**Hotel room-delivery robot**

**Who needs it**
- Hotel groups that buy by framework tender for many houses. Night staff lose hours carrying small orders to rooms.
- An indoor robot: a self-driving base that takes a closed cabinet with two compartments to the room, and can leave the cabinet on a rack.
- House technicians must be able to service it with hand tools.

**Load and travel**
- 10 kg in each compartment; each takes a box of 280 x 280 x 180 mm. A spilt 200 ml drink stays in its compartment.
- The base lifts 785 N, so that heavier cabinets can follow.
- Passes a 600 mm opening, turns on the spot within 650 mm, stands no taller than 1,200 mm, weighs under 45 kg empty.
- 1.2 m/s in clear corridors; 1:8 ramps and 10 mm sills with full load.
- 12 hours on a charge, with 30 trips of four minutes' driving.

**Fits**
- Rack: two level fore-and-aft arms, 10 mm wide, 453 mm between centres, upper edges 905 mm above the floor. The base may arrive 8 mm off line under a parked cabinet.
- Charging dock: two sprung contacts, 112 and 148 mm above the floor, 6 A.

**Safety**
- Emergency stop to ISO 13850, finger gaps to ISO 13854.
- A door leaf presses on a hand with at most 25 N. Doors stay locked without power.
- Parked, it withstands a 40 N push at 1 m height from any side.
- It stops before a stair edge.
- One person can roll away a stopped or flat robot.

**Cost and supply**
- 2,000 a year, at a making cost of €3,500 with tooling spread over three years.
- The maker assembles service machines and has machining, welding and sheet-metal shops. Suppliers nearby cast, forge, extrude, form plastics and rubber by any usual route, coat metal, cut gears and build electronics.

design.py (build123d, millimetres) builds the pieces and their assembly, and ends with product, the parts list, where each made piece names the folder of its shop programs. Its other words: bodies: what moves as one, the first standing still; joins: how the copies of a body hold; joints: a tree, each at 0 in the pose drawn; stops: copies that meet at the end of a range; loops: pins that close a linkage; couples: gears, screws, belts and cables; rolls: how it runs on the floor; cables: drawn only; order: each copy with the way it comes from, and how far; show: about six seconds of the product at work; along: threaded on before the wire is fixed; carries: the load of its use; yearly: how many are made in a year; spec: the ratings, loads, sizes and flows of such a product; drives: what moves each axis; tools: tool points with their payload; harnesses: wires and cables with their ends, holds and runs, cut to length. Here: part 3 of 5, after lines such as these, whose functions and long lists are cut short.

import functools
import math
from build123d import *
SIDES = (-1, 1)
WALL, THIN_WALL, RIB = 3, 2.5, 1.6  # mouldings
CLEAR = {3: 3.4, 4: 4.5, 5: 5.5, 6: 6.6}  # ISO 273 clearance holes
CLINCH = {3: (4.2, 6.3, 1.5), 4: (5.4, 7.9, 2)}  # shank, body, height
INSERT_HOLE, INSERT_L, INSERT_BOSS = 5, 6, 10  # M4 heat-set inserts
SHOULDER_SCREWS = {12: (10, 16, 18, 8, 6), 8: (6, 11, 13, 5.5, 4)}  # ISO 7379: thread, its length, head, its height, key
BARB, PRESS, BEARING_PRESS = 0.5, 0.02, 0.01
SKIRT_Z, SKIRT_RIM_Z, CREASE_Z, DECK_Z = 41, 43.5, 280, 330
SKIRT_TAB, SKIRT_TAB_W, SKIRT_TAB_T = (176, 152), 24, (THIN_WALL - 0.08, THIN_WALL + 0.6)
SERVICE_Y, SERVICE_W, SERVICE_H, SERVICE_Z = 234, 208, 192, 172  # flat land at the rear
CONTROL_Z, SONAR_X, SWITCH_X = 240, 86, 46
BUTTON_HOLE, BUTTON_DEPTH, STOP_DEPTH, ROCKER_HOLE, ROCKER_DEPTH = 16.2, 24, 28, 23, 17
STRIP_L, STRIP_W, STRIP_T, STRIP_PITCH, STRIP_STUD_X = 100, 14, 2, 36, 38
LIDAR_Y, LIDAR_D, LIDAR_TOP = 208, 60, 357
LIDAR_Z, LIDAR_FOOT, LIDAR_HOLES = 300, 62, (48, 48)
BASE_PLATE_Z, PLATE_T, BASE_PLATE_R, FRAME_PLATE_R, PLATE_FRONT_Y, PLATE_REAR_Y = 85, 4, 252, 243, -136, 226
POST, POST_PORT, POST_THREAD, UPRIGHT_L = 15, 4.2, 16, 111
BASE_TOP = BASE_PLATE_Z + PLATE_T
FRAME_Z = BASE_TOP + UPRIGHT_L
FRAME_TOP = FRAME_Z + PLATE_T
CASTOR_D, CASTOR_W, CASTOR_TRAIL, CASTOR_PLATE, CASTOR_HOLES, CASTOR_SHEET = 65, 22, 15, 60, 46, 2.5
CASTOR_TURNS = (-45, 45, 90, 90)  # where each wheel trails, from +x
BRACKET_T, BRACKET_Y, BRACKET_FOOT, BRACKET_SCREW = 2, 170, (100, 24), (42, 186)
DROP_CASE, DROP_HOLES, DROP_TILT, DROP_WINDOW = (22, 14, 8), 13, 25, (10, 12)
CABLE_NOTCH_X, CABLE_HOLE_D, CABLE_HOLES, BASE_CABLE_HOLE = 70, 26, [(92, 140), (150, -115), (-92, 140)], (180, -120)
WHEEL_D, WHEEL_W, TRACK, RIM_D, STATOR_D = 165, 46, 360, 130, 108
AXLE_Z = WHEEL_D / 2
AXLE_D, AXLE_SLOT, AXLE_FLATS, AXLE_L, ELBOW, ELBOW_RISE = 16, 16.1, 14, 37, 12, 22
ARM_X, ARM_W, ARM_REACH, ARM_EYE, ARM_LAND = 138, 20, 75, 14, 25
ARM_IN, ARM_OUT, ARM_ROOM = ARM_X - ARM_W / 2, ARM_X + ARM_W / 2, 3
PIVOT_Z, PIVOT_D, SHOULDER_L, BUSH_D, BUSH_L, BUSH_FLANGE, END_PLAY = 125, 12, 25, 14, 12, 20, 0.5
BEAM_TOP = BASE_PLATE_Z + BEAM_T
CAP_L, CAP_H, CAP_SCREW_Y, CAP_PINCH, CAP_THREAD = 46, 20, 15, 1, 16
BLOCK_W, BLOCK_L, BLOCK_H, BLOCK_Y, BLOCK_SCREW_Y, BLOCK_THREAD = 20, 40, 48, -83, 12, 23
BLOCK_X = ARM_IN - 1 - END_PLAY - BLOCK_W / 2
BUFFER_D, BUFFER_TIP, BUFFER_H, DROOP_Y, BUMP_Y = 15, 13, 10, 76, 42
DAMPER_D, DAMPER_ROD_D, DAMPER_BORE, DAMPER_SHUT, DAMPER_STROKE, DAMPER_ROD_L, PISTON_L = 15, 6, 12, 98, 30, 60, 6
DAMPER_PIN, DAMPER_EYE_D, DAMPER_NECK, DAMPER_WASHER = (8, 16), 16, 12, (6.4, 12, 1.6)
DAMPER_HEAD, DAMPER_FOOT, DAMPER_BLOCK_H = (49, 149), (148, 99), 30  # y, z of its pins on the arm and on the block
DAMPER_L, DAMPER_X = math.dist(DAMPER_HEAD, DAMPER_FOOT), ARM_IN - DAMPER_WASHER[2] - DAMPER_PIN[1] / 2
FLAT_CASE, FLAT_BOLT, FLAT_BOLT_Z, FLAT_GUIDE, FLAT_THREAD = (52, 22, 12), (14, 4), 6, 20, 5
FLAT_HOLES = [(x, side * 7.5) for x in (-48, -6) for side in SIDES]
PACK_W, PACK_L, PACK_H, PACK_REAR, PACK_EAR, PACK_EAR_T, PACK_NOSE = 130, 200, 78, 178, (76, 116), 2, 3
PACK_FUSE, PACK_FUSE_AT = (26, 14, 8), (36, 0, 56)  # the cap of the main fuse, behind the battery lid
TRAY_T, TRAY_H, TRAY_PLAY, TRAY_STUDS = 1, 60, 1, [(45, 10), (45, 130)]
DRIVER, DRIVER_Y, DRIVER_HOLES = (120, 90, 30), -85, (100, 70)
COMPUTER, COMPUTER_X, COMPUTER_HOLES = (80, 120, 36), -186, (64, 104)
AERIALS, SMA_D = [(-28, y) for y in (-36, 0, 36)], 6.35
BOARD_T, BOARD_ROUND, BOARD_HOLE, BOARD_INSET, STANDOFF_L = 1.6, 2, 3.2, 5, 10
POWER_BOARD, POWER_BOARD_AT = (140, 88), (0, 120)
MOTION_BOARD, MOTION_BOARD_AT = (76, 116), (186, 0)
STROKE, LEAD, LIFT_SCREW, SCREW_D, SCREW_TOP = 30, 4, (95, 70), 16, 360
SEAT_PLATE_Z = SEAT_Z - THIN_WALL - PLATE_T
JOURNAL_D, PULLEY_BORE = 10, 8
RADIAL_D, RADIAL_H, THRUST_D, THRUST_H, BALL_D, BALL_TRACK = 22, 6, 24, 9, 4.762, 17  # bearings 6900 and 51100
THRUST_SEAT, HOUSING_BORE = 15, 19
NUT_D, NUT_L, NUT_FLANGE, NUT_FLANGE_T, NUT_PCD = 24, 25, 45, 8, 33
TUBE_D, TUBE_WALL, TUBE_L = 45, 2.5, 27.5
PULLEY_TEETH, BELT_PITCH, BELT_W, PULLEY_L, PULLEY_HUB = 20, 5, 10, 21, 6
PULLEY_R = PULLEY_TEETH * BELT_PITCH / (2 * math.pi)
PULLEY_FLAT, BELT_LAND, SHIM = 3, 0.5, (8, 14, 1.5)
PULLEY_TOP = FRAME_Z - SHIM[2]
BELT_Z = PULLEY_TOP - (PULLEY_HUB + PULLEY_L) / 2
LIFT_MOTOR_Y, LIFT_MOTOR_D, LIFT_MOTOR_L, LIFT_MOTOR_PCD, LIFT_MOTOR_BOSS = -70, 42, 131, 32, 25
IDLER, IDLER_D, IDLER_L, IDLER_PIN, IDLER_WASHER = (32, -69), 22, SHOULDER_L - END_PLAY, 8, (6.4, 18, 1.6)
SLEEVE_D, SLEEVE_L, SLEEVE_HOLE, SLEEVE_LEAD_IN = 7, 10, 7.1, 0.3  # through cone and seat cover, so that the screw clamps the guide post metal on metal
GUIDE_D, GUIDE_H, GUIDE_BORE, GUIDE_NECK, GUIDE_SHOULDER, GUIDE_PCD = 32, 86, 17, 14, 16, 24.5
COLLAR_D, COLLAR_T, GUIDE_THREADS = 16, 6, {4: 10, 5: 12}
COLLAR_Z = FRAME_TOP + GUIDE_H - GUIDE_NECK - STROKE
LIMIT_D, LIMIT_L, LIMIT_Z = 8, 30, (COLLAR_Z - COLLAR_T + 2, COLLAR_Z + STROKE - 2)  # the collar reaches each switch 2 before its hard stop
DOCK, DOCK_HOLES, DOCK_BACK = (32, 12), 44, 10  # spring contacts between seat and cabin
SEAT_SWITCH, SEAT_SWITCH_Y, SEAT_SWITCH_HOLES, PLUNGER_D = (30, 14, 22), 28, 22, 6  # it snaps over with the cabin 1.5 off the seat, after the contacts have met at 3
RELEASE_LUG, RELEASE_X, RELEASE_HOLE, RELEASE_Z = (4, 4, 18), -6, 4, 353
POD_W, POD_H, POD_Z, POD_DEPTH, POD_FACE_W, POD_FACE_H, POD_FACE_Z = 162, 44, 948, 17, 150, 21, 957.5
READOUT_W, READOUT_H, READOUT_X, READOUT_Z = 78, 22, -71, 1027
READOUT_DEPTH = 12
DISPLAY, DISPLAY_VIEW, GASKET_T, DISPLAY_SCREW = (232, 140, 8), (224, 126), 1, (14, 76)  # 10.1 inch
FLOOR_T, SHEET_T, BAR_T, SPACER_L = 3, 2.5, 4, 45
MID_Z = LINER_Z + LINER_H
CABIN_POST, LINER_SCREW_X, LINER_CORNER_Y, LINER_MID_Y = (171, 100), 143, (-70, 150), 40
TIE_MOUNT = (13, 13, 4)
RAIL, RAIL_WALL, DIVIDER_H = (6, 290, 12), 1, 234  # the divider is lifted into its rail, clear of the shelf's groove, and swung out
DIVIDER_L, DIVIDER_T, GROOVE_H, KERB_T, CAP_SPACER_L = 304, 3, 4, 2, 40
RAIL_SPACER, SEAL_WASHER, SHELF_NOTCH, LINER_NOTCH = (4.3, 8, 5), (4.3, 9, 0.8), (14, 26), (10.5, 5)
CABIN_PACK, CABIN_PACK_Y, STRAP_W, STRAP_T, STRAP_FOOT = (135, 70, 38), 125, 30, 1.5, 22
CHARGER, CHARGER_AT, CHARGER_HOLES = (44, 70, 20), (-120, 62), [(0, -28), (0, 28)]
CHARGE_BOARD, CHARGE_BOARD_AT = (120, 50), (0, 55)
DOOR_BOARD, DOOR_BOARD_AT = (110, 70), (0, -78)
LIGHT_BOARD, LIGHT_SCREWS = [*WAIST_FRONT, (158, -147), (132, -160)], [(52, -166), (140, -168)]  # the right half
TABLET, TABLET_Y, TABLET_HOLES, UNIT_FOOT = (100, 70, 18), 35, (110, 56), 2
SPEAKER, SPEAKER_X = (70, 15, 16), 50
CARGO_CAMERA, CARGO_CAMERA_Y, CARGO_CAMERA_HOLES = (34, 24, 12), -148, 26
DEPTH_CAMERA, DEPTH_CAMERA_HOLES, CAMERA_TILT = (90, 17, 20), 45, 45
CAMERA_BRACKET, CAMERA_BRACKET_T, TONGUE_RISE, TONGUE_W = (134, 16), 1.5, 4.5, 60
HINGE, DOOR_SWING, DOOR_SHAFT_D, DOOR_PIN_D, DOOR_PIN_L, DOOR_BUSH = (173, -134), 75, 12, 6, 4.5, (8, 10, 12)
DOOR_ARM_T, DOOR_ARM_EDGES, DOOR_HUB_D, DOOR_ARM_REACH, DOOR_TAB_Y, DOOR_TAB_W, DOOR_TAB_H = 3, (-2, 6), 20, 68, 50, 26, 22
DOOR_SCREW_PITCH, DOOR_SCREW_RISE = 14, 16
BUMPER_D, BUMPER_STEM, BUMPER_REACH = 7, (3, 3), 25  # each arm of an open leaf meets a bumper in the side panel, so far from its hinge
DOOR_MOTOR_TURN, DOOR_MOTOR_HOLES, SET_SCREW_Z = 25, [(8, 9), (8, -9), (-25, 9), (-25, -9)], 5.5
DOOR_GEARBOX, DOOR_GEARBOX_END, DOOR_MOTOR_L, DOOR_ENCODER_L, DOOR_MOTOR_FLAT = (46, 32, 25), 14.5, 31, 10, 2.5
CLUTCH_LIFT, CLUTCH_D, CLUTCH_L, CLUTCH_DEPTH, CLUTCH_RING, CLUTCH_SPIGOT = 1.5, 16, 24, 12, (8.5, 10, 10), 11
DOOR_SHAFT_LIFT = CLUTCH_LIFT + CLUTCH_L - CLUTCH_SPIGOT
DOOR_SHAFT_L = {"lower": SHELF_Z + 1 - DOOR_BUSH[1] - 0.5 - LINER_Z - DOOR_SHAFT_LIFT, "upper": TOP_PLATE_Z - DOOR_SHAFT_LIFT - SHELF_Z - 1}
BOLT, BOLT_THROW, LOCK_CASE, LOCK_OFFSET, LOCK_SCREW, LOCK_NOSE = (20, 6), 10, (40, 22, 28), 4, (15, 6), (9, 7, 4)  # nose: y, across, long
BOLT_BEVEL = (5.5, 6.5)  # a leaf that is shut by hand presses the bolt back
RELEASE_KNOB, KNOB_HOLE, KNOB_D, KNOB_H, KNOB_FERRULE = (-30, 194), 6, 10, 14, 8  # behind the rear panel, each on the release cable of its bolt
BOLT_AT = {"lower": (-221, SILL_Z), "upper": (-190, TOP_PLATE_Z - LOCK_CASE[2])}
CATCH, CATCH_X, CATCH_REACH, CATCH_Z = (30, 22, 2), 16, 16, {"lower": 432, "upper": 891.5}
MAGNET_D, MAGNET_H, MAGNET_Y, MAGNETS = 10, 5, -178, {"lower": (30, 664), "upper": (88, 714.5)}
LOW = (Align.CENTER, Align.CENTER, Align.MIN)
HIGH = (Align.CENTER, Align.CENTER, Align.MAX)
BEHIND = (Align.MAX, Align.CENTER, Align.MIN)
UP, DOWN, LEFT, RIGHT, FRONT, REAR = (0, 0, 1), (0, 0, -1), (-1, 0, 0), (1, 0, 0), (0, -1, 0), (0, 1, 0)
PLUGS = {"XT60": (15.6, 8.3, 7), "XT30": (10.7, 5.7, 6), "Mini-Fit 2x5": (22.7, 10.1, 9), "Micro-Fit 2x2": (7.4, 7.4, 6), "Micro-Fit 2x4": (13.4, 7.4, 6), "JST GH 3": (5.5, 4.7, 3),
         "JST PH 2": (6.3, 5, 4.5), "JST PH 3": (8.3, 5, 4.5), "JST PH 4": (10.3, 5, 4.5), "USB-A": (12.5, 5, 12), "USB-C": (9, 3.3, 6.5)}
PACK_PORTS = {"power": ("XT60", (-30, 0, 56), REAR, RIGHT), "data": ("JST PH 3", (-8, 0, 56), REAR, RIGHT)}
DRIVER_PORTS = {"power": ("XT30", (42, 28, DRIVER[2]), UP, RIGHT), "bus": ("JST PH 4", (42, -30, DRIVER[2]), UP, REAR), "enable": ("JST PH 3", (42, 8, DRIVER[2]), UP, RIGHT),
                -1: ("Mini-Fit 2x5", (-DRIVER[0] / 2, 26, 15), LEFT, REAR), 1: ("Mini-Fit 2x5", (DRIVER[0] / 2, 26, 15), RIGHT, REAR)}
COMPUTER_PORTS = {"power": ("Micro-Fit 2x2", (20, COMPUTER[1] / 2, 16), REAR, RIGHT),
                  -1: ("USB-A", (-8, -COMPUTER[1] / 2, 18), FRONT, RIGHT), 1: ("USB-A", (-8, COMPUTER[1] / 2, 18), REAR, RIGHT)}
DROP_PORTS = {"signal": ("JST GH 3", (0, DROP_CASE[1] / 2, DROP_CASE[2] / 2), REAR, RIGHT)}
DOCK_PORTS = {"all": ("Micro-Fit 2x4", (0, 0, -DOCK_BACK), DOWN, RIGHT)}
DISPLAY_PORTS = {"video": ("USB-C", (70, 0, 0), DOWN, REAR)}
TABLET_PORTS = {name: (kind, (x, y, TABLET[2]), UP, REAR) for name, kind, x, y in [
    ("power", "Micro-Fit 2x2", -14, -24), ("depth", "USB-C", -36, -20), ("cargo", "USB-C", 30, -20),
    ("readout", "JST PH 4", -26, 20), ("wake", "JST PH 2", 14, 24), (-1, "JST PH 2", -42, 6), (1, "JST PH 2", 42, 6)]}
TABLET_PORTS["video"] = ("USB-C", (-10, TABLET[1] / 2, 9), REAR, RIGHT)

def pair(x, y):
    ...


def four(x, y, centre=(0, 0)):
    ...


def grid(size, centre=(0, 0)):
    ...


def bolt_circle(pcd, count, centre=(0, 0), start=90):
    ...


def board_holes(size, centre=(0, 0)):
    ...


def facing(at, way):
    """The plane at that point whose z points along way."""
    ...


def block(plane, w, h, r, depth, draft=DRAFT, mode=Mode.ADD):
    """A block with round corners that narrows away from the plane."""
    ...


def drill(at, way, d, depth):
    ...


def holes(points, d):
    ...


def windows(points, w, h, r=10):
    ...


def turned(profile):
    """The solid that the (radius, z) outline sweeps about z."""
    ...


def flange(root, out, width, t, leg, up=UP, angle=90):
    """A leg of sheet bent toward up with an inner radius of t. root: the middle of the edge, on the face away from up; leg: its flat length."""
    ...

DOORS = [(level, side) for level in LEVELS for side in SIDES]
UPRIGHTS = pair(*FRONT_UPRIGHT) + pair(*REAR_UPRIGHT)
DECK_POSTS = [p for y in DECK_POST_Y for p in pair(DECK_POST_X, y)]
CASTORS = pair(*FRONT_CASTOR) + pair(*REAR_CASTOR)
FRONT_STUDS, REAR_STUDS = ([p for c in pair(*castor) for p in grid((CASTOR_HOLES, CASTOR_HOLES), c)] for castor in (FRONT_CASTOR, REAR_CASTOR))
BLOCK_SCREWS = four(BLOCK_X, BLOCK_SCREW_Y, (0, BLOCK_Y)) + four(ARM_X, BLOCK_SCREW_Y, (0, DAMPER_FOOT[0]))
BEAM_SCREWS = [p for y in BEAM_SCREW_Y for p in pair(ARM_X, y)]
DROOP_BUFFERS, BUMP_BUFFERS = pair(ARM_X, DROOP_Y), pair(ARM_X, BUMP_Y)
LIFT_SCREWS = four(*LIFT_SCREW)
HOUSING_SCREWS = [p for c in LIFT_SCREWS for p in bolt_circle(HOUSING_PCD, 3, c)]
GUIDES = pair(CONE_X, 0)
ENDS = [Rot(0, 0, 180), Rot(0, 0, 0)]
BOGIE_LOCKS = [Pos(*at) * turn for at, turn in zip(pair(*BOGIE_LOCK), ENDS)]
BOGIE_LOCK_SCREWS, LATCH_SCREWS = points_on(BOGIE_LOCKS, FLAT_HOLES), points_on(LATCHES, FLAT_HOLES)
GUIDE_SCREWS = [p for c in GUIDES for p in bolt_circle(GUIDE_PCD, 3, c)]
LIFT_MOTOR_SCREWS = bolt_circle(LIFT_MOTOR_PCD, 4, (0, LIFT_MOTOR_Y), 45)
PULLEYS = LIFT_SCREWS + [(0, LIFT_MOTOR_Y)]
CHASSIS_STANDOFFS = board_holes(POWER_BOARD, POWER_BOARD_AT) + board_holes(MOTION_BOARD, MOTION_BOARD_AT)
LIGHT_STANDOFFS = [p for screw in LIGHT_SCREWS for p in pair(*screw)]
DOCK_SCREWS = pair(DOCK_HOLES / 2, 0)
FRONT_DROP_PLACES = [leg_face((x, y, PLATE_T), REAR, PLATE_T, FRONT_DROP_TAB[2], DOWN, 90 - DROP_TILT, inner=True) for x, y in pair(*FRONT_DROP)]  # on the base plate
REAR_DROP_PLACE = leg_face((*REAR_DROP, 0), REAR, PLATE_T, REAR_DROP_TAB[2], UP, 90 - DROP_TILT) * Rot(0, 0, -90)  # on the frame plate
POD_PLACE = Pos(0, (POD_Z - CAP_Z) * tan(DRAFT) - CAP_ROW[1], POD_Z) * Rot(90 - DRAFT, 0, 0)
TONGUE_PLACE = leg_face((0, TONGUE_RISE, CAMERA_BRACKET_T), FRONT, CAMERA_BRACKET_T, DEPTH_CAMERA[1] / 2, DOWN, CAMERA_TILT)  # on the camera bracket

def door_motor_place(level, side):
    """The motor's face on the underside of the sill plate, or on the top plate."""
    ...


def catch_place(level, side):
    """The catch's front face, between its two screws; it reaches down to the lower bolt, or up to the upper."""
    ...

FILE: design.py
CLUTCH_BORE = [(CLUTCH_RING[1] / 2 + 0.4, CLUTCH_L), (CLUTCH_RING[1] / 2, CLUTCH_L - 0.4), (CLUTCH_RING[1] / 2, CLUTCH_L - CLUTCH_DEPTH), (DOOR_PIN_D / 2, CLUTCH_L - CLUTCH_DEPTH)]
DOOR_SPIGOT = [(CLUTCH_RING[0] / 2 - 0.5, 0), (CLUTCH_RING[0] / 2, 0.5), (CLUTCH_RING[0] / 2, CLUTCH_SPIGOT), (DOOR_SHAFT_D / 2, CLUTCH_SPIGOT)]


def make_clutch_hub():
    """The motor's shaft enters at z = 0, the tolerance ring and the door shaft from above."""
    with BuildPart() as hub:
        turned([(DOOR_PIN_D / 2, 0.4), (DOOR_PIN_D / 2 + 0.4, 0), (CLUTCH_D / 2, 0), (CLUTCH_D / 2, CLUTCH_L), *CLUTCH_BORE])
        drill((0, 0, SET_SCREW_Z), RIGHT, 4, CLUTCH_D)
    return hub.part


def door_pin_outline(level):
    length, pin_r = DOOR_SHAFT_L[level], DOOR_PIN_D / 2 - 0.04
    return [(DOOR_SHAFT_D / 2, length), (pin_r, length), (pin_r, length + DOOR_PIN_L - 0.5), (pin_r - 0.5, length + DOOR_PIN_L)]


def door_shaft(level):
    """From the spigot in the clutch at z = 0 to the pin that runs in the waist bar."""
    turned([(0, 0), *DOOR_SPIGOT, *door_pin_outline(level), (0, DOOR_SHAFT_L[level] + DOOR_PIN_L)])


def make_lower_door_shaft():
    with BuildPart() as shaft:
        door_shaft("lower")
    return shaft.part


def make_upper_door_shaft():
    with BuildPart() as shaft:
        door_shaft("upper")
    return shaft.part


def make_door_arm():
    """Cranked round the edge of the side panel; about the hinge of a right door."""
    t, (front, rear), reach, root = DOOR_ARM_T, DOOR_ARM_EDGES, DOOR_ARM_REACH, 2 * DOOR_ARM_T - DOOR_TAB_Y
    with BuildPart() as arm:
        with BuildSketch() as outline:
            Polygon((0, front), (0, rear), (12 - reach, rear), (-reach - DOOR_TAB_W / 2, -20), (-reach - DOOR_TAB_W / 2, root), (DOOR_TAB_W / 2 - reach, root),
                    (DOOR_TAB_W / 2 - reach, root + 12), (8 - reach, -14), (16 - reach, front), align=None)
            fillet(outline.vertices().filter_by(lambda v: v.X < -1 and v.Y > root + 1), 5)
            Circle(DOOR_HUB_D / 2)
            Circle(DOOR_SHAFT_D / 2 + 0.05, mode=Mode.SUBTRACT)
        extrude(amount=t)
        flange((-reach, root, 0), FRONT, DOOR_TAB_W, t, DOOR_TAB_H - 2 * t)
        for side in SIDES:
            drill((side * DOOR_SCREW_PITCH / 2 - reach, -DOOR_TAB_Y, DOOR_SCREW_RISE), REAR, 4, t)
    return arm.part


def make_door_catch():
    """About the middle between its screws; its y points to the bolt."""
    with BuildPart() as catch:
        with BuildSketch():
            with Locations((0, CATCH_REACH)):
                RectangleRounded(*CATCH[:2], 2, align=(Align.CENTER, Align.MAX))
            holes(pair(DOOR_SCREW_PITCH / 2, 0), 4)
        extrude(amount=CATCH[2])
    return catch.part


def make_display_bracket():
    with BuildPart() as bracket:
        with BuildSketch():
            RectangleRounded(2 * DISPLAY_SCREW[0] + 16, 2 * DISPLAY_SCREW[1] + 12, 3)
            windows([(0, 0)], 24, 60, 4)
            holes(four(*DISPLAY_SCREW), 4)
        extrude(amount=BRACKET_T)
    return bracket.part


def make_display_gasket():
    with BuildPart() as gasket:
        with BuildSketch():
            RectangleRounded(*DISPLAY[:2], 2)
            RectangleRounded(DISPLAY_VIEW[0] + 1, DISPLAY_VIEW[1] + 2, 2, mode=Mode.SUBTRACT)
        extrude(amount=GASKET_T)
    return gasket.part


# ---------------------------------------------------------------- bare circuit boards

def bare_board(size, screws):
    with BuildSketch() as outline:
        RectangleRounded(*size, BOARD_ROUND)
        holes(screws, BOARD_HOLE)
    extrude(outline.sketch, amount=BOARD_T)


def make_power_board():
    with BuildPart() as board:
        bare_board(POWER_BOARD, board_holes(POWER_BOARD))
    return board.part


def make_motion_board():
    with BuildPart() as board:
        bare_board(MOTION_BOARD, board_holes(MOTION_BOARD))
    return board.part


def make_charge_board():
    with BuildPart() as board:
        bare_board(CHARGE_BOARD, board_holes(CHARGE_BOARD))
    return board.part


def make_door_board():
    with BuildPart() as board:
        bare_board(DOOR_BOARD, board_holes(DOOR_BOARD))
    return board.part


def make_light_board():
    """It follows the band round both corners."""
    with BuildPart() as board:
        with BuildSketch():
            Polygon(*LIGHT_BOARD, *[(-x, y) for x, y in LIGHT_BOARD[::-1]], align=None)
            holes(LIGHT_STANDOFFS, BOARD_HOLE)
        extrude(amount=BOARD_T)
    return board.part


# ---------------------------------------------------------------- standard parts

def hex_socket(top, across_flats, depth):
    with BuildSketch(Plane.XY.offset(top)) as socket:
        RegularPolygon(across_flats / 2, 6, major_radius=False)
    extrude(socket.sketch, amount=-depth, mode=Mode.SUBTRACT)


def hexagon(across_flats, height):
    with BuildSketch() as outline:
        RegularPolygon(across_flats / 2, 6, major_radius=False)
    extrude(outline.sketch, amount=height)


def shank(d, length):
    return [(0, -length), (0.38 * d, -length), (d / 2, 0.12 * d - length)]


def make_cap_screw(d, length):  # ISO 4762
    head, key = {3: (5.5, 2.5), 4: (7, 3), 5: (8.5, 4), 6: (10, 5)}[d]
    with BuildPart() as screw:
        turned([*shank(d, length), (d / 2, 0), (head / 2, 0), (head / 2, d), (0, d)])
        hex_socket(d, key, 0.55 * d)
    return screw.part


def make_button_screw(d, length):  # ISO 7380
    height, (head, key) = 0.55 * d, {3: (5.7, 2), 4: (7.6, 2.5), 5: (9.5, 3), 6: (10.5, 4)}[d]
    with BuildPart() as screw:
        turned([*shank(d, length), (d / 2, 0), (head / 2, 0), (head / 2, 0.15 * height), (0.4 * head, 0.62 * height), (0.22 * head, height), (0, height)])
        hex_socket(height, key, 0.6 * height)
    return screw.part


def make_countersunk_screw(d, length):  # ISO 10642
    with BuildPart() as screw:
        turned([*shank(d, length), (d / 2, -0.62 * d), (1.12 * d, 0), (0, 0)])
        hex_socket(0, {3: 2, 4: 2.5, 5: 3}[d], 0.44 * d)
    return screw.part


def make_tapping_screw(length, d=3.5):
    with BuildPart() as screw:
        turned([(0, -length), (0.1 * d, -length), (d / 2, 0.8 * d - length), (d / 2, 0), (3.3, 0), (3.3, 1.7), (2.25, 2.9), (0, 2.9)])
        with Locations(*[Pos(0, 0, 2.9) * Rot(0, 0, turn) for turn in (0, 90)]):
            Box(3.6, 0.8, 1.6, align=HIGH, mode=Mode.SUBTRACT)
    return screw.part


def make_set_screw(d, length):  # ISO 4026
    with BuildPart() as screw:
        turned([*shank(d, length), (d / 2, 0), (0, 0)])
        hex_socket(0, d / 2, 0.4 * length)
    return screw.part


def make_shoulder_screw(d, length):  # ISO 7379
    thread, run, head, height, key = SHOULDER_SCREWS[d]
    with BuildPart() as screw:
        turned([*shank(thread, run), (thread / 2, 0), (d / 2 - 0.02, 0), (d / 2 - 0.02, length), (head / 2, length), (head / 2, length + height), (0, length + height)])
        hex_socket(length + height, key, 0.6 * height)
    return screw.part


def make_nut(d, across_flats, height):
    with BuildPart() as nut:
        hexagon(across_flats, height)
        Hole(d / 2)
    return nut.part


def make_lock_nut():  # ISO 7040 M6
    with BuildPart() as nut:
        hexagon(10, 5.2)
        turned([(0, 5.2), (4.7, 5.2), (4, 7), (0, 7)])
        Hole(3)
    return nut.part


def make_idler_nut():  # ISO 4161 M6
    with BuildPart() as nut:
        hexagon(10, 6)
        turned([(0, 0), (7.1, 0), (7.1, 1.1), (4.9, 2), (0, 2)])
        Hole(3)
    return nut.part


def make_sleeve():
    with BuildPart() as sleeve:
        Cylinder(SLEEVE_D / 2, SLEEVE_L, align=LOW)
        Hole(CLEAR[5] / 2)
    return sleeve.part


def make_ring(bore, outside, height):  # a washer, or a bearing's ring without balls and seals
    with BuildPart() as ring:
        Cylinder(outside / 2, height, align=LOW)
        Hole(bore / 2)
        if height > 2:
            chamfer(ring.edges().filter_by(GeomType.CIRCLE), 0.3)
    return ring.part


def make_thrust_washer(bore, outside):  # of a 51100
    with BuildPart() as washer:
        Cylinder(outside / 2, (THRUST_H - 0.55 * BALL_D) / 2, align=LOW)
        Hole(bore / 2)
        fillet(washer.edges().filter_by(GeomType.CIRCLE).group_by(Axis.Z)[0], 0.3)
        with Locations((0, 0, THRUST_H / 2 + 0.02 * BALL_D - 0.02)):
            Torus(BALL_TRACK / 2, 0.52 * BALL_D, mode=Mode.SUBTRACT)
    return washer.part


def make_thrust_balls():
    with BuildPart() as cage:
        Cylinder(BALL_TRACK / 2 + 0.58 * BALL_D, 0.35 * BALL_D)
        Hole(BALL_TRACK / 2 - 0.58 * BALL_D)
        with PolarLocations(BALL_TRACK / 2, 10):
            Sphere(BALL_D / 2)
    return cage.part


def make_tolerance_ring():  # the room that its waves take
    bore, outside, length = CLUTCH_RING
    with BuildPart() as ring:
        Cylinder((outside + 2 * PRESS) / 2, length, align=LOW)
        Hole((bore - 2 * PRESS) / 2)
    return ring.part


def make_clinch_nut(d):
    hole, body, height = CLINCH[d]
    with BuildPart() as nut:
        turned([(d / 2, -0.9), (hole / 2, -0.9), (hole / 2, 0), (body / 2, 0), (body / 2, height), (d / 2, height)])
    return nut.part


def make_clinch_standoff(length):
    with BuildPart() as standoff:
        Cylinder(CLINCH[3][0] / 2, length, align=LOW)
        Hole(1.5)
    return standoff.part


def make_stud(d, length):
    with BuildPart() as stud:
        turned([(0, 0), (d / 2, 0), (d / 2, length - 0.5), (d / 2 - 0.5, length), (0, length)])
    return stud.part


def make_insert():
    with BuildPart() as insert:
        Cylinder(INSERT_HOLE / 2, INSERT_L, align=HIGH)
        Hole(2)
    return insert.part


def make_sill_spacer():
    with BuildPart() as spacer:
        hexagon(7, SPACER_L)
        drill((0, 0, 0), UP, 4, 10)
        drill((0, 0, SPACER_L), DOWN, 4, 10)
    return spacer.part


def make_cap_spacer():
    with BuildPart() as spacer:
        hexagon(7, CAP_SPACER_L)
        Cylinder(2, INSERT_L, align=HIGH)
        drill((0, 0, CAP_SPACER_L), DOWN, 4, 10)
    return spacer.part


def make_flanged_bush(bore, outside, length, collar):
    with BuildPart() as bush:
        turned([(bore / 2 + 0.02, 1 - length), (outside / 2 - 0.3, 1 - length), (outside / 2, 1.6 - length), (outside / 2, 0), (collar / 2, 0), (collar / 2, 1), (bore / 2 + 0.4, 1), (bore / 2 + 0.02, 0.6)])
    return bush.part


def make_grommet():
    r = CABLE_HOLE_D / 2
    with BuildPart() as grommet:
        turned([(r - 3, -PLATE_T - 1), (r - 2, -PLATE_T - 2), (r + 1, -PLATE_T - 2), (r + 2.5, -PLATE_T), (r, -PLATE_T), (r, 0), (r + 2.5, 0), (r + 1, 2), (r - 2, 2), (r - 3, 1)])
    return grommet.part


def make_tie_mount():
    """The cable runs along x over the bridge."""
    width, length, height = TIE_MOUNT
    with BuildPart() as mount:
        Box(width, length, 1.2, align=LOW)
        Box(8, 4, height, align=LOW)
        with Locations((0, 0, 1.2)):
            Box(5, 4, 1.8, align=LOW, mode=Mode.SUBTRACT)
    return mount.part

def make_divider_rail():
    with BuildPart() as rail:
        Box(*RAIL, align=LOW)
        with Locations((0, 0, RAIL_WALL)):
            Box(RAIL[0] - 2 * RAIL_WALL, *RAIL[1:], align=LOW, mode=Mode.SUBTRACT)
    return rail.part


def make_buffer():
    with BuildPart() as buffer:
        turned([(0, -BUFFER_H), (BUFFER_TIP / 2, -BUFFER_H), (BUFFER_D / 2, -1.5), (0, -1.5)])
    return buffer.part


def make_buffer_stud():
    with BuildPart() as stud:
        Cylinder(BUFFER_D / 2, 1.5, align=HIGH)
        Cylinder(2, 10, align=LOW)
    return stud.part


def make_door_bumper():
    with BuildPart() as bumper:
        Sphere(BUMPER_D / 2)
        split(bisect_by=Plane.XY)
        Cylinder(BUMPER_STEM[0] / 2, BUMPER_STEM[1], align=HIGH)
    return bumper.part


def make_release_knob():
    r, rim = KNOB_HOLE / 2 - 0.05, KNOB_D / 2
    with BuildPart() as knob:
        turned([(0, -KNOB_FERRULE), (r - 1, -KNOB_FERRULE), (r + BARB, -SHEET_T), (r, -SHEET_T), (r, 0), (rim, 0), (rim, 1.5), (r - 1, 1.5),
                (r - 1, KNOB_H - 6), (rim, KNOB_H - 4), (rim, KNOB_H), (0, KNOB_H)])
    return knob.part


def damper_eye():
    """About its pin, which lies along x; the damper points to +z."""
    with BuildSketch(Plane.YZ) as eye:
        Circle(DAMPER_EYE_D / 2)
    extrude(eye.sketch, amount=(DAMPER_PIN[1] - END_PLAY) / 2, both=True)
    drill((-DAMPER_PIN[1] / 2, 0, 0), RIGHT, DAMPER_PIN[0] + 0.04, DAMPER_PIN[1])


def make_damper():
    with BuildPart() as tube:
        r, rod, bore, end = DAMPER_D / 2, DAMPER_ROD_D / 2 + 0.04, DAMPER_BORE / 2, DAMPER_SHUT - DAMPER_NECK
        floor = DAMPER_SHUT - DAMPER_ROD_L
        gland = floor + PISTON_L + DAMPER_STROKE
        turned([(0, 0), (rod, 0), (rod, DAMPER_NECK), (r, DAMPER_NECK), (r, end), (rod, end), (rod, gland), (bore, gland), (bore, floor), (0, floor)])
        damper_eye()
    return tube.part


def make_damper_rod():
    with BuildPart() as rod:
        Cylinder(DAMPER_ROD_D / 2, DAMPER_ROD_L, align=LOW)
        with Locations((0, 0, DAMPER_ROD_L)):
            Cylinder(DAMPER_BORE / 2 - 0.04, PISTON_L, align=HIGH)
        damper_eye()
    return rod.part


def make_magnet():
    with BuildPart() as magnet:
        Cylinder(MAGNET_D / 2, MAGNET_H, align=LOW)
    return magnet.part


# ---------------------------------------------------------------- bought drives

def make_hub_stator():
    """About the middle of the wheel; the axle points to -z, where the leads leave through a moulded elbow."""
    end = -WHEEL_W / 2 - AXLE_L
    with BuildPart() as stator:
        turned([(0, end), (AXLE_D / 2, end), (AXLE_D / 2, -4), (30, -4), (30, -13), (STATOR_D / 2, -13), (STATOR_D / 2, 13), (30, 13), (30, 4), (AXLE_D / 2, 4), (AXLE_D / 2, 20), (0, 20)])
        with Locations(*[(0, side * (AXLE_FLATS / 2 + 2), end) for side in SIDES]):
            Box(AXLE_D, 4, AXLE_L - 4, align=LOW, mode=Mode.SUBTRACT)
        with BuildSketch(Plane.XY.offset(end)):
            with Locations((0, ELBOW_RISE / 2)):
                SlotCenterToCenter(ELBOW_RISE, AXLE_FLATS, rotation=90)
        extrude(amount=-ELBOW)
    return stator.part


def make_hub_rotor():
    """The rim with its magnets and two side covers, whose bearings run on the axle."""
    half, bore = WHEEL_W / 2, AXLE_D / 2 + 0.03
    with BuildPart() as rotor:
        turned([(bore, -half), (22, -half), (26, 3 - half), (RIM_D / 2, 3 - half), (RIM_D / 2, half - 3), (26, half - 3), (22, half), (0, half), (0, 20.1), (bore, 20.1), (bore, 4.1), (17, 4.1), (17, 16),
                (STATOR_D / 2 + 0.6, 16), (STATOR_D / 2 + 0.6, -16), (17, -16), (17, -4.1), (bore, -4.1)])
    return rotor.part


def make_tyre():
    with BuildPart() as tyre:
        Cylinder(WHEEL_D / 2, WHEEL_W)
        fillet(tyre.edges().filter_by(GeomType.CIRCLE), 10)
        Hole(RIM_D / 2)
        with Locations((0, 0, -7), (0, 0, 7)):
            Torus(WHEEL_D / 2, 1.5, mode=Mode.SUBTRACT)
    return tyre.part


def make_castor_plate():
    with BuildPart() as plate:
        with BuildSketch():
            RectangleRounded(CASTOR_PLATE, CASTOR_PLATE, 6)
            holes(grid((CASTOR_HOLES, CASTOR_HOLES)), CLEAR[6])
        extrude(amount=-CASTOR_SHEET)
        Cylinder(20, 7, align=HIGH)
        Cylinder(6, 14, align=HIGH)
    return plate.part


def make_castor_fork():
    """The wheel trails toward +x."""
    axle = (CASTOR_TRAIL, CASTOR_D / 2 - BASE_PLATE_Z)
    with BuildPart() as fork:
        with BuildSketch(Plane.XZ):
            Polygon((-14, -12), (axle[0] - 7, axle[1] - 5), (axle[0] + 8, axle[1]), (20, -12), align=None)
            with Locations(axle):
                Circle(8.6)
        extrude(amount=CASTOR_W / 2 + 4, both=True)
        with Locations((0, 0, -15)):
            Box(200, CASTOR_W + 3, 100, align=HIGH, mode=Mode.SUBTRACT)
        with Locations((0, 0, -7.05)):
            Cylinder(22, 7.95, align=HIGH)
        Cylinder(6.05, 14.05, align=HIGH, mode=Mode.SUBTRACT)
        with Locations((axle[0], 0, axle[1])):
            Cylinder(4, CASTOR_W + 12, rotation=(90, 0, 0))
    return fork.part


def make_castor_wheel():
    with BuildPart() as wheel:
        Cylinder(CASTOR_D / 2, CASTOR_W)
        fillet(wheel.edges().filter_by(GeomType.CIRCLE), 5)
        with Locations((0, 0, -CASTOR_W / 2), (0, 0, CASTOR_W / 2)):
            Cylinder(CASTOR_D / 2 - 9, 6, mode=Mode.SUBTRACT)
        Cylinder(11, CASTOR_W + 2.6)
        Hole(4.04)
    return wheel.part


def make_lift_motor():
    with BuildPart() as motor:
        r = LIFT_MOTOR_D / 2
        turned([(4.05, 2.5), (LIFT_MOTOR_BOSS / 2, 2.5), (LIFT_MOTOR_BOSS / 2, 0), (r, 0), (r, -50), (r - 0.5, -50), (r - 0.5, 14 - LIFT_MOTOR_L), (r - 2, 14 - LIFT_MOTOR_L),
                (r - 2, -LIFT_MOTOR_L), (0, -LIFT_MOTOR_L), (0, -10.05), (4.05, -10.05)])
        for x, y in bolt_circle(LIFT_MOTOR_PCD, 4, start=45):
            drill((x, y, 0), DOWN, 4, 8)
    return motor.part


def flatted_shaft(d, low, high, flat, flat_length):
    with Locations((0, 0, low)):
        Cylinder(d / 2, high - low, align=LOW)
    with Locations((flat + d / 2, 0, high)):
        Box(d, d, flat_length, align=HIGH, mode=Mode.SUBTRACT)


def make_lift_motor_shaft():
    with BuildPart() as shaft:
        flatted_shaft(PULLEY_BORE, -10, 24, PULLEY_FLAT, 19)
    return shaft.part


def make_door_motor():
    """The gearbox's face lies on z = 0; the motor and its encoder point to -x."""
    length, width, height = DOOR_GEARBOX
    with BuildPart() as motor:
        with BuildSketch():
            with Locations((DOOR_GEARBOX_END - length / 2, 0)):
                RectangleRounded(length, width, 3)
        extrude(amount=-height)
        Cylinder(5, 0.8, align=LOW)
        with Locations(facing((DOOR_GEARBOX_END - length, 0, -height / 2), LEFT)):
            Cylinder(12.2, DOOR_MOTOR_L, align=LOW)
            Cylinder(11.5, DOOR_MOTOR_L + DOOR_ENCODER_L, align=LOW)
        Hole(DOOR_PIN_D / 2 + 0.05)
        for x, y in DOOR_MOTOR_HOLES:
            drill((x, y, 0), DOWN, 3, 5)
    return motor.part


def make_door_motor_shaft():
    with BuildPart() as shaft:
        flatted_shaft(DOOR_PIN_D, -DOOR_GEARBOX[2], 14, DOOR_MOTOR_FLAT, 11)
    return shaft.part


def make_door_lock():
    """The bolt leaves the face at z = 0, the leads and the release cable the other; both faces are tapped."""
    width, depth, height = LOCK_CASE
    with BuildPart() as lock:
        with BuildSketch():
            with Locations((0, LOCK_OFFSET)):
                RectangleRounded(width, depth, 2)
        extrude(amount=-height)
        with Locations((0, LOCK_NOSE[0], -height)):
            Cylinder(LOCK_NOSE[1] / 2, LOCK_NOSE[2], align=HIGH)
        Box(BOLT[0] + 0.2, BOLT[1] + 0.2, BOLT_THROW + 2, align=HIGH, mode=Mode.SUBTRACT)
        with Locations((0, 0, -BOLT_THROW - 2)):
            Box(BOLT[0] + 4.2, BOLT[1] + 0.2, BOLT_THROW + 2, align=HIGH, mode=Mode.SUBTRACT)
        for x, y in pair(*LOCK_SCREW):
            drill((x, y, 0), DOWN, 3, 8)
            drill((x, y, -height), UP, 3, 8)
    return lock.part


def make_door_bolt():
    with BuildPart() as bolt:
        with Locations((0, 0, -BOLT_THROW - 2)):
            Box(*BOLT, 2 * BOLT_THROW + 2, align=LOW)
            Box(BOLT[0] + 4, BOLT[1], 2, align=HIGH)
        with BuildSketch(Plane.YZ):
            with Locations((-BOLT[1] / 2, BOLT_THROW)):
                Polygon((0, 0), (0, -BOLT_BEVEL[1]), (BOLT_BEVEL[0], 0), align=None)
        extrude(amount=BOLT[0], both=True, mode=Mode.SUBTRACT)
    return bolt.part


def flat_case():
    """It stands on z = 0, and the bolt leaves its face at x = 0."""
    width, t = FLAT_BOLT
    Box(*FLAT_CASE, align=BEHIND)
    with Locations((0, 0, FLAT_BOLT_Z - 0.1)):
        Box(FLAT_GUIDE, width + 0.2, t + 0.2, align=BEHIND, mode=Mode.SUBTRACT)
        with Locations((-FLAT_GUIDE, 0)):
            Box(BOLT_THROW + 2, width + 4.2, t + 0.2, align=BEHIND, mode=Mode.SUBTRACT)
    for x, y in FLAT_HOLES:
        drill((x, y, 0), UP, 3, FLAT_THREAD)


def flat_bolt():
    width, t = FLAT_BOLT
    with BuildSketch(Plane.XY.offset(FLAT_BOLT_Z)) as outline:
        half = [(-FLAT_GUIDE - 2, width / 2 + 2), (-FLAT_GUIDE, width / 2 + 2), (-FLAT_GUIDE, width / 2), (BOLT_THROW, width / 2)]
        Polygon(*[(x, -y) for x, y in half], *half[::-1], align=None)
    tongue = extrude(outline.sketch, amount=t)
    chamfer(tongue.faces().sort_by(Axis.X)[-1].edges(), 0.8)


def make_bogie_lock():
    with BuildPart() as lock:
        flat_case()
    return lock.part


def make_bogie_bolt():
    with BuildPart() as bolt:
        flat_bolt()
    return bolt.part


def make_cabin_latch():
    with BuildPart() as latch:
        flat_case()
        chamfer(latch.faces().sort_by(Axis.Z)[-1].edges(), 1.2)
        with Locations((RELEASE_X - BOLT_THROW / 2, 0)):
            Box(RELEASE_LUG[0] + BOLT_THROW + 1, RELEASE_LUG[1] + 1, FLAT_BOLT_Z, align=LOW, mode=Mode.SUBTRACT)
    return latch.part


def make_latch_bolt():
    with BuildPart() as bolt:
        flat_bolt()
        with Locations((RELEASE_X, 0, FLAT_BOLT_Z)):
            Box(*RELEASE_LUG, align=HIGH)
    return bolt.part


def make_lead_screw():
    """Tr16x4, drawn plain; z = 0 is the underside of the frame plate."""
    shoulder, top, low = THRUST_SEAT + THRUST_H, SCREW_TOP - FRAME_Z, PULLEY_TOP - FRAME_Z - PULLEY_L
    with BuildPart() as screw:
        turned([(0, low), (PULLEY_BORE / 2 - 0.5, low), (PULLEY_BORE / 2, low + 0.5), (PULLEY_BORE / 2, 0.5), (JOURNAL_D / 2 - 0.5, 0.5), (JOURNAL_D / 2, 1), (JOURNAL_D / 2, shoulder),
                (SCREW_D / 2, shoulder), (SCREW_D / 2, top - 1), (SCREW_D / 2 - 1, top), (0, top)])
        with Locations((PULLEY_FLAT + PULLEY_BORE / 2, 0, low)):
            Box(PULLEY_BORE, PULLEY_BORE, PULLEY_L, align=LOW, mode=Mode.SUBTRACT)
    return screw.part


def make_lead_nut():
    with BuildPart() as nut:
        Cylinder(NUT_FLANGE / 2, NUT_FLANGE_T, align=HIGH)
        Cylinder(NUT_D / 2, NUT_L, align=HIGH)
        Hole(SCREW_D / 2 + 0.05)
        with PolarLocations(NUT_PCD / 2, 3, 90):
            Hole(2)
    return nut.part


def make_pulley():
    """T5; the hub stands on z = 0, the set screw lies along x."""
    tip = PULLEY_R - BELT_LAND
    with BuildPart() as pulley:
        with BuildSketch(Plane.XY.offset(PULLEY_HUB)):
            Circle(tip)
            with PolarLocations(tip, PULLEY_TEETH):
                Polygon((-1.95, -0.9), (0.2, -1.8), (0.2, 1.8), (-1.95, 0.9), align=None, mode=Mode.SUBTRACT)
        extrude(amount=PULLEY_L - PULLEY_HUB)
        Cylinder(11.5, PULLEY_HUB, align=LOW)
        with Locations((0, 0, PULLEY_HUB), (0, 0, PULLEY_L - 1.5)):
            Cylinder(18, 1.5, align=LOW)
        Hole(PULLEY_BORE / 2 + 0.01)
        drill((0, 0, PULLEY_HUB / 2), RIGHT, 4, 12)
    return pulley.part


def belt_runs(out=0):
    """The straight runs between the wheels, anticlockwise and out from the pitch line; a wheel behind the belt has a negative radius."""
    (x, y), back = LIFT_SCREW, -IDLER_D / 2 - BELT_LAND
    wheels = [((-x, -y), PULLEY_R), ((-IDLER[0], IDLER[1]), back), ((0, LIFT_MOTOR_Y), PULLEY_R), (IDLER, back), ((x, -y), PULLEY_R), ((x, y), PULLEY_R), ((-x, y), PULLEY_R)]
    runs = []
    for (a, ra), (b, rb) in zip(wheels, wheels[1:] + wheels[:1]):
        span = Vector(b) - Vector(a)
        normal = span.normalized().rotate(Axis.Z, -math.degrees(math.acos((ra - rb) / span.length)))
        runs.append((Vector(a) + normal * (ra + out), Vector(b) + normal * (rb + out)))
    return runs


def make_belt():
    with BuildPart() as belt:
        with BuildSketch():
            for out, mode in ((BELT_LAND, Mode.ADD), (-BELT_LAND, Mode.SUBTRACT)):
                runs = belt_runs(out)
                with BuildLine():
                    for (a, b), (c, _) in zip(runs, runs[1:] + runs[:1]):
                        Line(a, b)
                        TangentArc(b, c, tangent=b - a)
                make_face(mode=mode)
            teeth = [Plane(a + (b - a).normalized() * BELT_PITCH * k, x_dir=b - a, z_dir=UP).location for a, b in runs for k in range(2, int((b - a).length / BELT_PITCH) - 1)]
            with Locations(*teeth):  # teeth on the straight runs only
                Polygon((-1.4, -0.2), (1.4, -0.2), (0.9, 1.2), (-0.9, 1.2), align=None)
        extrude(amount=BELT_W / 2, both=True)
    return belt.part


# ---------------------------------------------------------------- bought electrics

def case(size, r=3):
    """A plain case that stands on z = 0."""
    with BuildSketch() as outline:
        RectangleRounded(size[0], size[1], r)
    extrude(outline.sketch, amount=size[2])


def sockets(ports):
    """The mouth of each socket: (kind of plug, at, out, row)."""
    for kind, at, out, row in ports.values():
        with Locations(Plane(at, x_dir=row, z_dir=out)):
            Box(*PLUGS[kind], align=HIGH, mode=Mode.SUBTRACT)


def make_battery():
    with BuildPart() as pack:
        with Locations((0, -PACK_L / 2, 0)):
            Box(PACK_W, PACK_L, PACK_H, align=LOW)
        fillet(pack.edges().filter_by(Axis.Y), 5)
        chamfer(pack.faces().sort_by(Axis.Y)[0].edges(), PACK_NOSE)
        with Locations(facing((0, 0, PACK_EAR[1] - BASE_TOP - TRAY_T), REAR)):
            Box(2 * PACK_EAR[0] + 10, 20, PACK_EAR_T, align=LOW)
            Box(70, 8, 24, align=LOW)  # handle
        with Locations((0, PACK_EAR_T + 8, 0)):
            Box(58, 16, PACK_H, align=LOW, mode=Mode.SUBTRACT)
        for side in SIDES:
            drill((side * PACK_EAR[0], 0, PACK_EAR[1] - BASE_TOP - TRAY_T), REAR, CLEAR[4], PACK_EAR_T)
        block(facing(PACK_FUSE_AT, REAR), *PACK_FUSE[:2], 3, PACK_FUSE[2])
        sockets(PACK_PORTS)
        with Locations(facing(PACK_PORTS["power"][1], FRONT)):  # XT60 pins
            with GridLocations(7.2, 0, 2, 1):
                Cylinder(1.75, PLUGS["XT60"][2], align=LOW)
    return pack.part


def make_cabin_battery():
    with BuildPart() as pack:
        case(CABIN_PACK, 6)
    return pack.part


def make_charger():
    with BuildPart() as charger:
        case(CHARGER)
        for x, y in CHARGER_HOLES:
            drill((x, y, 0), UP, 3, 6)
    return charger.part


def make_wheel_driver():
    with BuildPart() as driver:
        case(DRIVER)
        with Locations((-18, 0, DRIVER[2])):
            with GridLocations(7, 0, 10, 1):
                Box(4, DRIVER[1], 5, align=HIGH, mode=Mode.SUBTRACT)
        for x, y in grid(DRIVER_HOLES):
            drill((x, y, 0), UP, 4, 8)
        sockets(DRIVER_PORTS)
    return driver.part


def make_computer():
    with BuildPart() as computer:
        case(COMPUTER)
        with Locations((10, 0, COMPUTER[2])):
            with GridLocations(7, 0, 7, 1):
                Box(4, COMPUTER[1], 6, align=HIGH, mode=Mode.SUBTRACT)
        for x, y in grid(COMPUTER_HOLES):
            drill((x, y, 0), UP, 4, 8)
        with Locations(*[(x, y, COMPUTER[2]) for x, y in AERIALS]):
            Cylinder(SMA_D / 2, 7, align=LOW)
        sockets(COMPUTER_PORTS)
    return computer.part


def make_aerial():
    with BuildPart() as aerial:
        turned([(SMA_D / 2, 0), (5, 0), (5, 14), (3.5, 50), (0, 50), (0, 8), (SMA_D / 2, 8)])
    return aerial.part


def make_lidar():
    with BuildPart() as lidar:
        case((LIDAR_FOOT + 4, LIDAR_FOOT, DECK_Z - WALL - LIDAR_Z), 8)
        Cylinder(LIDAR_D / 2, LIDAR_TOP - LIDAR_Z, align=LOW)
        fillet(lidar.faces().sort_by(Axis.Z)[-1].edges(), 4)
        for x, y in grid(LIDAR_HOLES):
            drill((x, y, 0), UP, 3, 6)
    return lidar.part


def make_drop_sensor():
    with BuildPart() as sensor:
        case(DROP_CASE, 2)
        drill((0, 0, DROP_CASE[2]), DOWN, 5, 0.5)
        for x, y in pair(DROP_HOLES / 2, 0):
            drill((x, y, 0), UP, CLEAR[3], DROP_CASE[2])
        sockets(DROP_PORTS)
    return sensor.part


def make_limit_switch():
    with BuildPart() as switch:
        Cylinder(LIMIT_D / 2, LIMIT_L, align=LOW)
    return switch.part


def make_sonar():
    with BuildPart() as sonar:
        turned([(0, -BUTTON_DEPTH), (8, -BUTTON_DEPTH), (8, 0), (10.5, 0), (10, 2), (7, 2), (7, 1.5), (0, 1.5)])
    return sonar.part


def make_push_button():
    with BuildPart() as button:
        turned([(0, -BUTTON_DEPTH), (7, -BUTTON_DEPTH), (7, -15), (8, -15), (8, 0), (9, 0), (8.5, 2), (6.2, 2), (6.1, 1.4), (6, 2.3), (0, 2.3)])
    return button.part


def make_cabin_switch():
    with BuildPart() as switch:
        turned([(0, -BUTTON_DEPTH), (7, -BUTTON_DEPTH), (7, -15), (8, -15), (8, 0), (9.5, 0), (8.5, 4), (0, 4)])
        with Locations((0, 0, 4)):  # keyway
            Box(1.5, 7, 10, align=HIGH, mode=Mode.SUBTRACT)
    return switch.part


def make_seat_switch():
    with BuildPart() as switch:
        with BuildSketch():
            RectangleRounded(*SEAT_SWITCH[:2], 2)
        extrude(amount=-SEAT_SWITCH[2])
        Cylinder(PLUNGER_D / 2, PLATE_T + THIN_WALL, align=LOW)
        fillet(switch.faces().sort_by(Axis.Z)[-1].edges(), 1.5)
        for x, y in pair(SEAT_SWITCH_HOLES / 2, 0):
            drill((x, y, 0), DOWN, 3, 8)
    return switch.part


def make_stop_button():
    with BuildPart() as button:
        turned([(0, -STOP_DEPTH), (7.5, -STOP_DEPTH), (7.5, -10), (8, -10), (8, 0), (10, 0), (10, 5), (7, 5), (7, 13), (15, 13), (15, 27), (0, 27)])
        fillet(button.faces().sort_by(Axis.Z)[-1].edges(), 5)
    return button.part


def make_main_switch():
    r = ROCKER_HOLE / 2 - 0.05
    with BuildPart() as switch:
        turned([(0, -ROCKER_DEPTH), (r - 1, -ROCKER_DEPTH), (r - 1, -9), (r + BARB, -WALL), (r, -WALL), (r, 0), (13, 0), (12.5, 2.2), (0, 2.2)])
        with GridLocations(9, 0, 2, 1):
            Box(0.8, 6.3, ROCKER_DEPTH + 8, align=HIGH)
        with Locations(Pos(0, 0, 2) * Rot(10, 0, 0)):
            Cylinder(9.6, 5)
    return switch.part


def dock_body():
    """A flange under z = 0 with its screw holes and socket; the callers add the nose through the plate, toward +z."""
    with BuildSketch() as outline:
        RectangleRounded(DOCK_HOLES + 10, DOCK[1] + 4, 3)
    extrude(outline.sketch, amount=-DOCK_BACK)
    for x, y in DOCK_SCREWS:
        drill((x, y, 0), DOWN, 3, DOCK_BACK)
    sockets(DOCK_PORTS)


def make_seat_contacts():
    with BuildPart() as contacts:
        dock_body()
        case((*DOCK, PLATE_T + 1), 2)
        with GridLocations(7, 6, 4, 2):
            Cylinder(1.2, PLATE_T + THIN_WALL, align=LOW)
    return contacts.part


def make_cabin_contacts():
    with BuildPart() as contacts:
        dock_body()
        case((*DOCK, FLOOR_T - 0.3), 2)
        with GridLocations(7, 6, 4, 2):
            Cylinder(2.4, FLOOR_T, align=LOW)
    return contacts.part


def make_display():
    with BuildPart() as display:
        case(DISPLAY, 2)
        sockets(DISPLAY_PORTS)
    return display.part


def make_readout():
    with BuildPart() as readout:
        case((READOUT_W, READOUT_H, 1), 2)
        half = READOUT_W / 2 - 1.7
        Box(2 * half, READOUT_H - 3.6, READOUT_DEPTH, align=HIGH)
        with BuildSketch(Plane.XZ):  # catches
            Polygon((half, -THIN_WALL - 0.05), (half, -8), (half + BARB, -THIN_WALL - 0.05), align=None)
            mirror(about=Plane.YZ)
        extrude(amount=4, both=True)
    return readout.part


def make_display_computer():
    with BuildPart() as computer:
        case((TABLET_HOLES[0] + 8, TABLET[1], UNIT_FOOT))
        case(TABLET)
        for x, y in grid(TABLET_HOLES):
            drill((x, y, 0), UP, CLEAR[3], UNIT_FOOT)
        sockets(TABLET_PORTS)
    return computer.part


def make_speaker():
    with BuildPart() as speaker:
        case(SPEAKER)
        with BuildSketch(Plane.XY.offset(SPEAKER[2])):
            SlotOverall(SPEAKER[0] - 8, SPEAKER[1] - 4)
        extrude(amount=-2, taper=40, mode=Mode.SUBTRACT)
    return speaker.part


def make_depth_camera():
    """It stands on its back and looks along z."""
    with BuildPart() as camera:
        case(DEPTH_CAMERA, 4)
        for x in (-30, -8, 8, 30):
            drill((x, 0, DEPTH_CAMERA[2]), DOWN, 8, 0.6)
        for x, y in pair(DEPTH_CAMERA_HOLES / 2, 0):
            drill((x, y, 0), UP, 3, 5)
    return camera.part


def make_cargo_camera():
    with BuildPart() as camera:
        case(CARGO_CAMERA, 2)
        Cylinder(7, 6, align=HIGH)
        for x, y in pair(CARGO_CAMERA_HOLES / 2, 0):
            drill((x, y, 0), UP, 3, 5)
    return camera.part


# ---------------------------------------------------------------- where the copies stand

def on(points, z, way=UP):
    return [facing((x, y, z), way).location for x, y in points]


def upon(places, points=((0, 0),), z=0, way=UP):
    """Places given in the coordinates of other places."""
    return [place * spot for place in places for spot in on(points, z, way)]


def across(x, points, out=1):
    """At each (y, z) on both flanks, facing outward or (-1) inward."""
    return [facing((side * x, y, z), (side * out, 0, 0)).location for side in SIDES for y, z in points]


def rear_land(xs, inside=False):
    return [facing((x, SERVICE_Y - WALL * inside, CONTROL_Z), FRONT if inside else REAR).location for x in xs]


CENTRE = [(0, 0)]
HUBS = [Plane((side * TRACK / 2, 0, AXLE_Z), x_dir=(0, side, 0), z_dir=(side, 0, 0)).location for side in SIDES]
DAMPER_WAY = Vector(0, *DAMPER_HEAD) - Vector(0, *DAMPER_FOOT)
FORKS = [Pos(*at, BASE_PLATE_Z) * Rot(0, 0, turn) for at, turn in zip(CASTORS, CASTOR_TURNS)]
BUFFERS = on(DROOP_BUFFERS, BASE_TOP, DOWN) + on(BUMP_BUFFERS, FRAME_Z)
DROP_SENSORS = [Pos(0, 0, BASE_PLATE_Z) * place for place in FRONT_DROP_PLACES] + [Pos(0, 0, FRAME_Z) * REAR_DROP_PLACE]
DOOR_MOTORS = [door_motor_place(*door) for door in DOORS]
DOOR_SPINDLES = [Plane(place.position, x_dir=FRONT, z_dir=Plane(place).z_dir).location for place in DOOR_MOTORS]
CLUTCHES = upon(DOOR_SPINDLES, z=SHEET_T + CLUTCH_LIFT)
DOOR_SHAFTS = upon(DOOR_SPINDLES, z=SHEET_T + DOOR_SHAFT_LIFT)
LOCKS = [Pos(0, *BOLT_AT["lower"]), Pos(0, *BOLT_AT["upper"]) * Rot(0, 180, 0)]
CATCHES = [catch_place(*door) for door in DOORS]
CAMERA_SEAT = [POD_PLACE * Pos(0, POD_FACE_Z - POD_Z, -WALL - 0.03 - CAMERA_BRACKET_T)]
TONGUE = [CAMERA_SEAT[0] * TONGUE_PLACE]
POST_IN, POST_OUT, POST_YS = CABIN_POST[0] - POST / 2, CABIN_POST[0] + POST / 2, (-CABIN_POST[1], CABIN_POST[1])
RAIL_SCREWS, RAIL_X = [(y, MID_Z) for y in POST_YS], POST_IN - RAIL_SPACER[2]
STRIP_STUDS = four(STRIP_STUD_X, STRIP_PITCH / 2)
TOP_STANDOFFS = board_holes(DOOR_BOARD, DOOR_BOARD_AT)

AT = {
    # chassis frame
    "Base plate": on(CENTRE, BASE_PLATE_Z),
    "Castor stud": on(FRONT_STUDS, BEAM_TOP, DOWN) + on(REAR_STUDS, BASE_TOP, DOWN),
    "Base nut": on(four(*SKIRT_TAB), BASE_TOP) + on(DROOP_BUFFERS, BASE_PLATE_Z, DOWN),
    "Upright": on(UPRIGHTS, BASE_TOP) + on(DECK_POSTS, FRAME_TOP),
    "Upright screw": on(UPRIGHTS, BASE_PLATE_Z, DOWN),
    "Frame plate": on(CENTRE, FRAME_Z),
    "Frame nut": on(four(*SKIRT_TAB) + four(*BRACKET_SCREW), FRAME_Z, DOWN) + on(BUMP_BUFFERS, FRAME_TOP),
    "Frame standoff": on(CHASSIS_STANDOFFS, FRAME_Z),
    "Frame screw": on(UPRIGHTS, FRAME_TOP),
    "Frame post screw": on(DECK_POSTS, FRAME_Z, DOWN),
    "Grommet": on(CABLE_HOLES, FRAME_TOP) + on(pair(*BASE_CABLE_HOLE), BASE_TOP),
    # castors
    "Castor plate": on(CASTORS, BASE_PLATE_Z),
    "Castor fork": FORKS,
    "Castor wheel": upon(FORKS, [(CASTOR_TRAIL, 0)], CASTOR_D / 2 - BASE_PLATE_Z, REAR),
    "Castor nut": on(FRONT_STUDS + REAR_STUDS, BASE_PLATE_Z - CASTOR_SHEET, DOWN),
    # drive wheels and suspension
    "Pivot block": on(pair(BLOCK_X, BLOCK_Y), BASE_TOP),
    "Block screw": on(BLOCK_SCREWS, BASE_PLATE_Z, DOWN),
    "Pivot screw": across(ARM_IN, [(-ARM_REACH, PIVOT_Z)], -1),
    "Arm": on(pair(ARM_X, -ARM_REACH), PIVOT_Z),
    "Arm bush": across(BLOCK_X + BLOCK_W / 2, [(-ARM_REACH, PIVOT_Z)]),
    "Castor beam": on(CENTRE, BASE_PLATE_Z),
    "Beam screw": on(BEAM_SCREWS, BASE_PLATE_Z, DOWN),
    "Hub stator": HUBS,
    "Hub rotor": HUBS,
    "Tyre": HUBS,
    "Axle cap": on(pair(ARM_X, 0), AXLE_Z, DOWN),
    "Axle screw": on([(side * ARM_X, end * CAP_SCREW_Y) for side in SIDES for end in SIDES], AXLE_Z - CAP_PINCH - CAP_H, DOWN),
    "Damper block": on(pair(ARM_X, DAMPER_FOOT[0]), BASE_TOP),
    "Damper": on(pair(DAMPER_X, DAMPER_FOOT[0]), DAMPER_FOOT[1], tuple(DAMPER_WAY)),
    "Damper rod": on(pair(DAMPER_X, DAMPER_HEAD[0]), DAMPER_HEAD[1], tuple(-DAMPER_WAY)),
    "Damper washer": across(ARM_IN, [DAMPER_HEAD], -1) + across(ARM_IN, [DAMPER_FOOT], -1),
    "Damper pin": across(ARM_IN - DAMPER_WASHER[2], [DAMPER_HEAD], -1) + across(ARM_IN - DAMPER_WASHER[2], [DAMPER_FOOT], -1),
    "Bogie lock": upon(BOGIE_LOCKS, z=BASE_TOP),
    "Bogie bolt": upon(BOGIE_LOCKS, z=BASE_TOP),
    "Bogie lock screw": on(BOGIE_LOCK_SCREWS, BASE_PLATE_Z, DOWN),
    "Buffer": BUFFERS,
    "Buffer stud": BUFFERS,
    # lift
    "Bearing housing": on(LIFT_SCREWS, FRAME_Z),
    "Housing screw": on(HOUSING_SCREWS, FRAME_Z, DOWN),
    "Bearing outer ring": on(LIFT_SCREWS, FRAME_Z),
    "Bearing inner ring": on(LIFT_SCREWS, FRAME_Z),
    "Thrust housing washer": on(LIFT_SCREWS, FRAME_Z + THRUST_SEAT),
    "Thrust balls": on(LIFT_SCREWS, FRAME_Z + THRUST_SEAT + THRUST_H / 2),
    "Thrust shaft washer": on(LIFT_SCREWS, FRAME_Z + THRUST_SEAT + THRUST_H, DOWN),
    "Lead screw": on(LIFT_SCREWS, FRAME_Z),
    "Lead nut": [place * ENDS[k // 2] for k, place in enumerate(on(LIFT_SCREWS, SEAT_PLATE_Z - TUBE_L))],

    "Shim ring": on(LIFT_SCREWS, PULLEY_TOP),
    "Pulley": on(PULLEYS, PULLEY_TOP, DOWN),
    "Pulley screw": on([(x + PULLEY_FLAT + 8, y) for x, y in PULLEYS], PULLEY_TOP - PULLEY_HUB / 2, RIGHT),
    "Lift motor": on([(0, LIFT_MOTOR_Y)], FRAME_TOP, DOWN),
    "Lift motor shaft": on([(0, LIFT_MOTOR_Y)], FRAME_TOP, DOWN),
    "Lift motor screw": on(LIFT_MOTOR_SCREWS, FRAME_Z, DOWN),
    "Belt": on(CENTRE, BELT_Z),
    "Idler washer": on(pair(*IDLER), FRAME_Z, DOWN),
    "Idler": on(pair(*IDLER), FRAME_Z - IDLER_WASHER[2] - END_PLAY / 2, DOWN),
    "Idler pin": on(pair(*IDLER), FRAME_Z - IDLER_WASHER[2], DOWN),
    "Idler nut": on(pair(*IDLER), FRAME_TOP),
    "Guide housing": on(GUIDES, FRAME_TOP),
    "Guide screw": on(GUIDE_SCREWS, FRAME_Z, DOWN),
    "Guide bush": on(GUIDES, FRAME_TOP + GUIDE_H),
    "Guide post": on(GUIDES, COLLAR_Z),
    "Stop collar": on(GUIDES, COLLAR_Z, DOWN),
    "Stop screw": on(GUIDES, COLLAR_Z - COLLAR_T, DOWN),
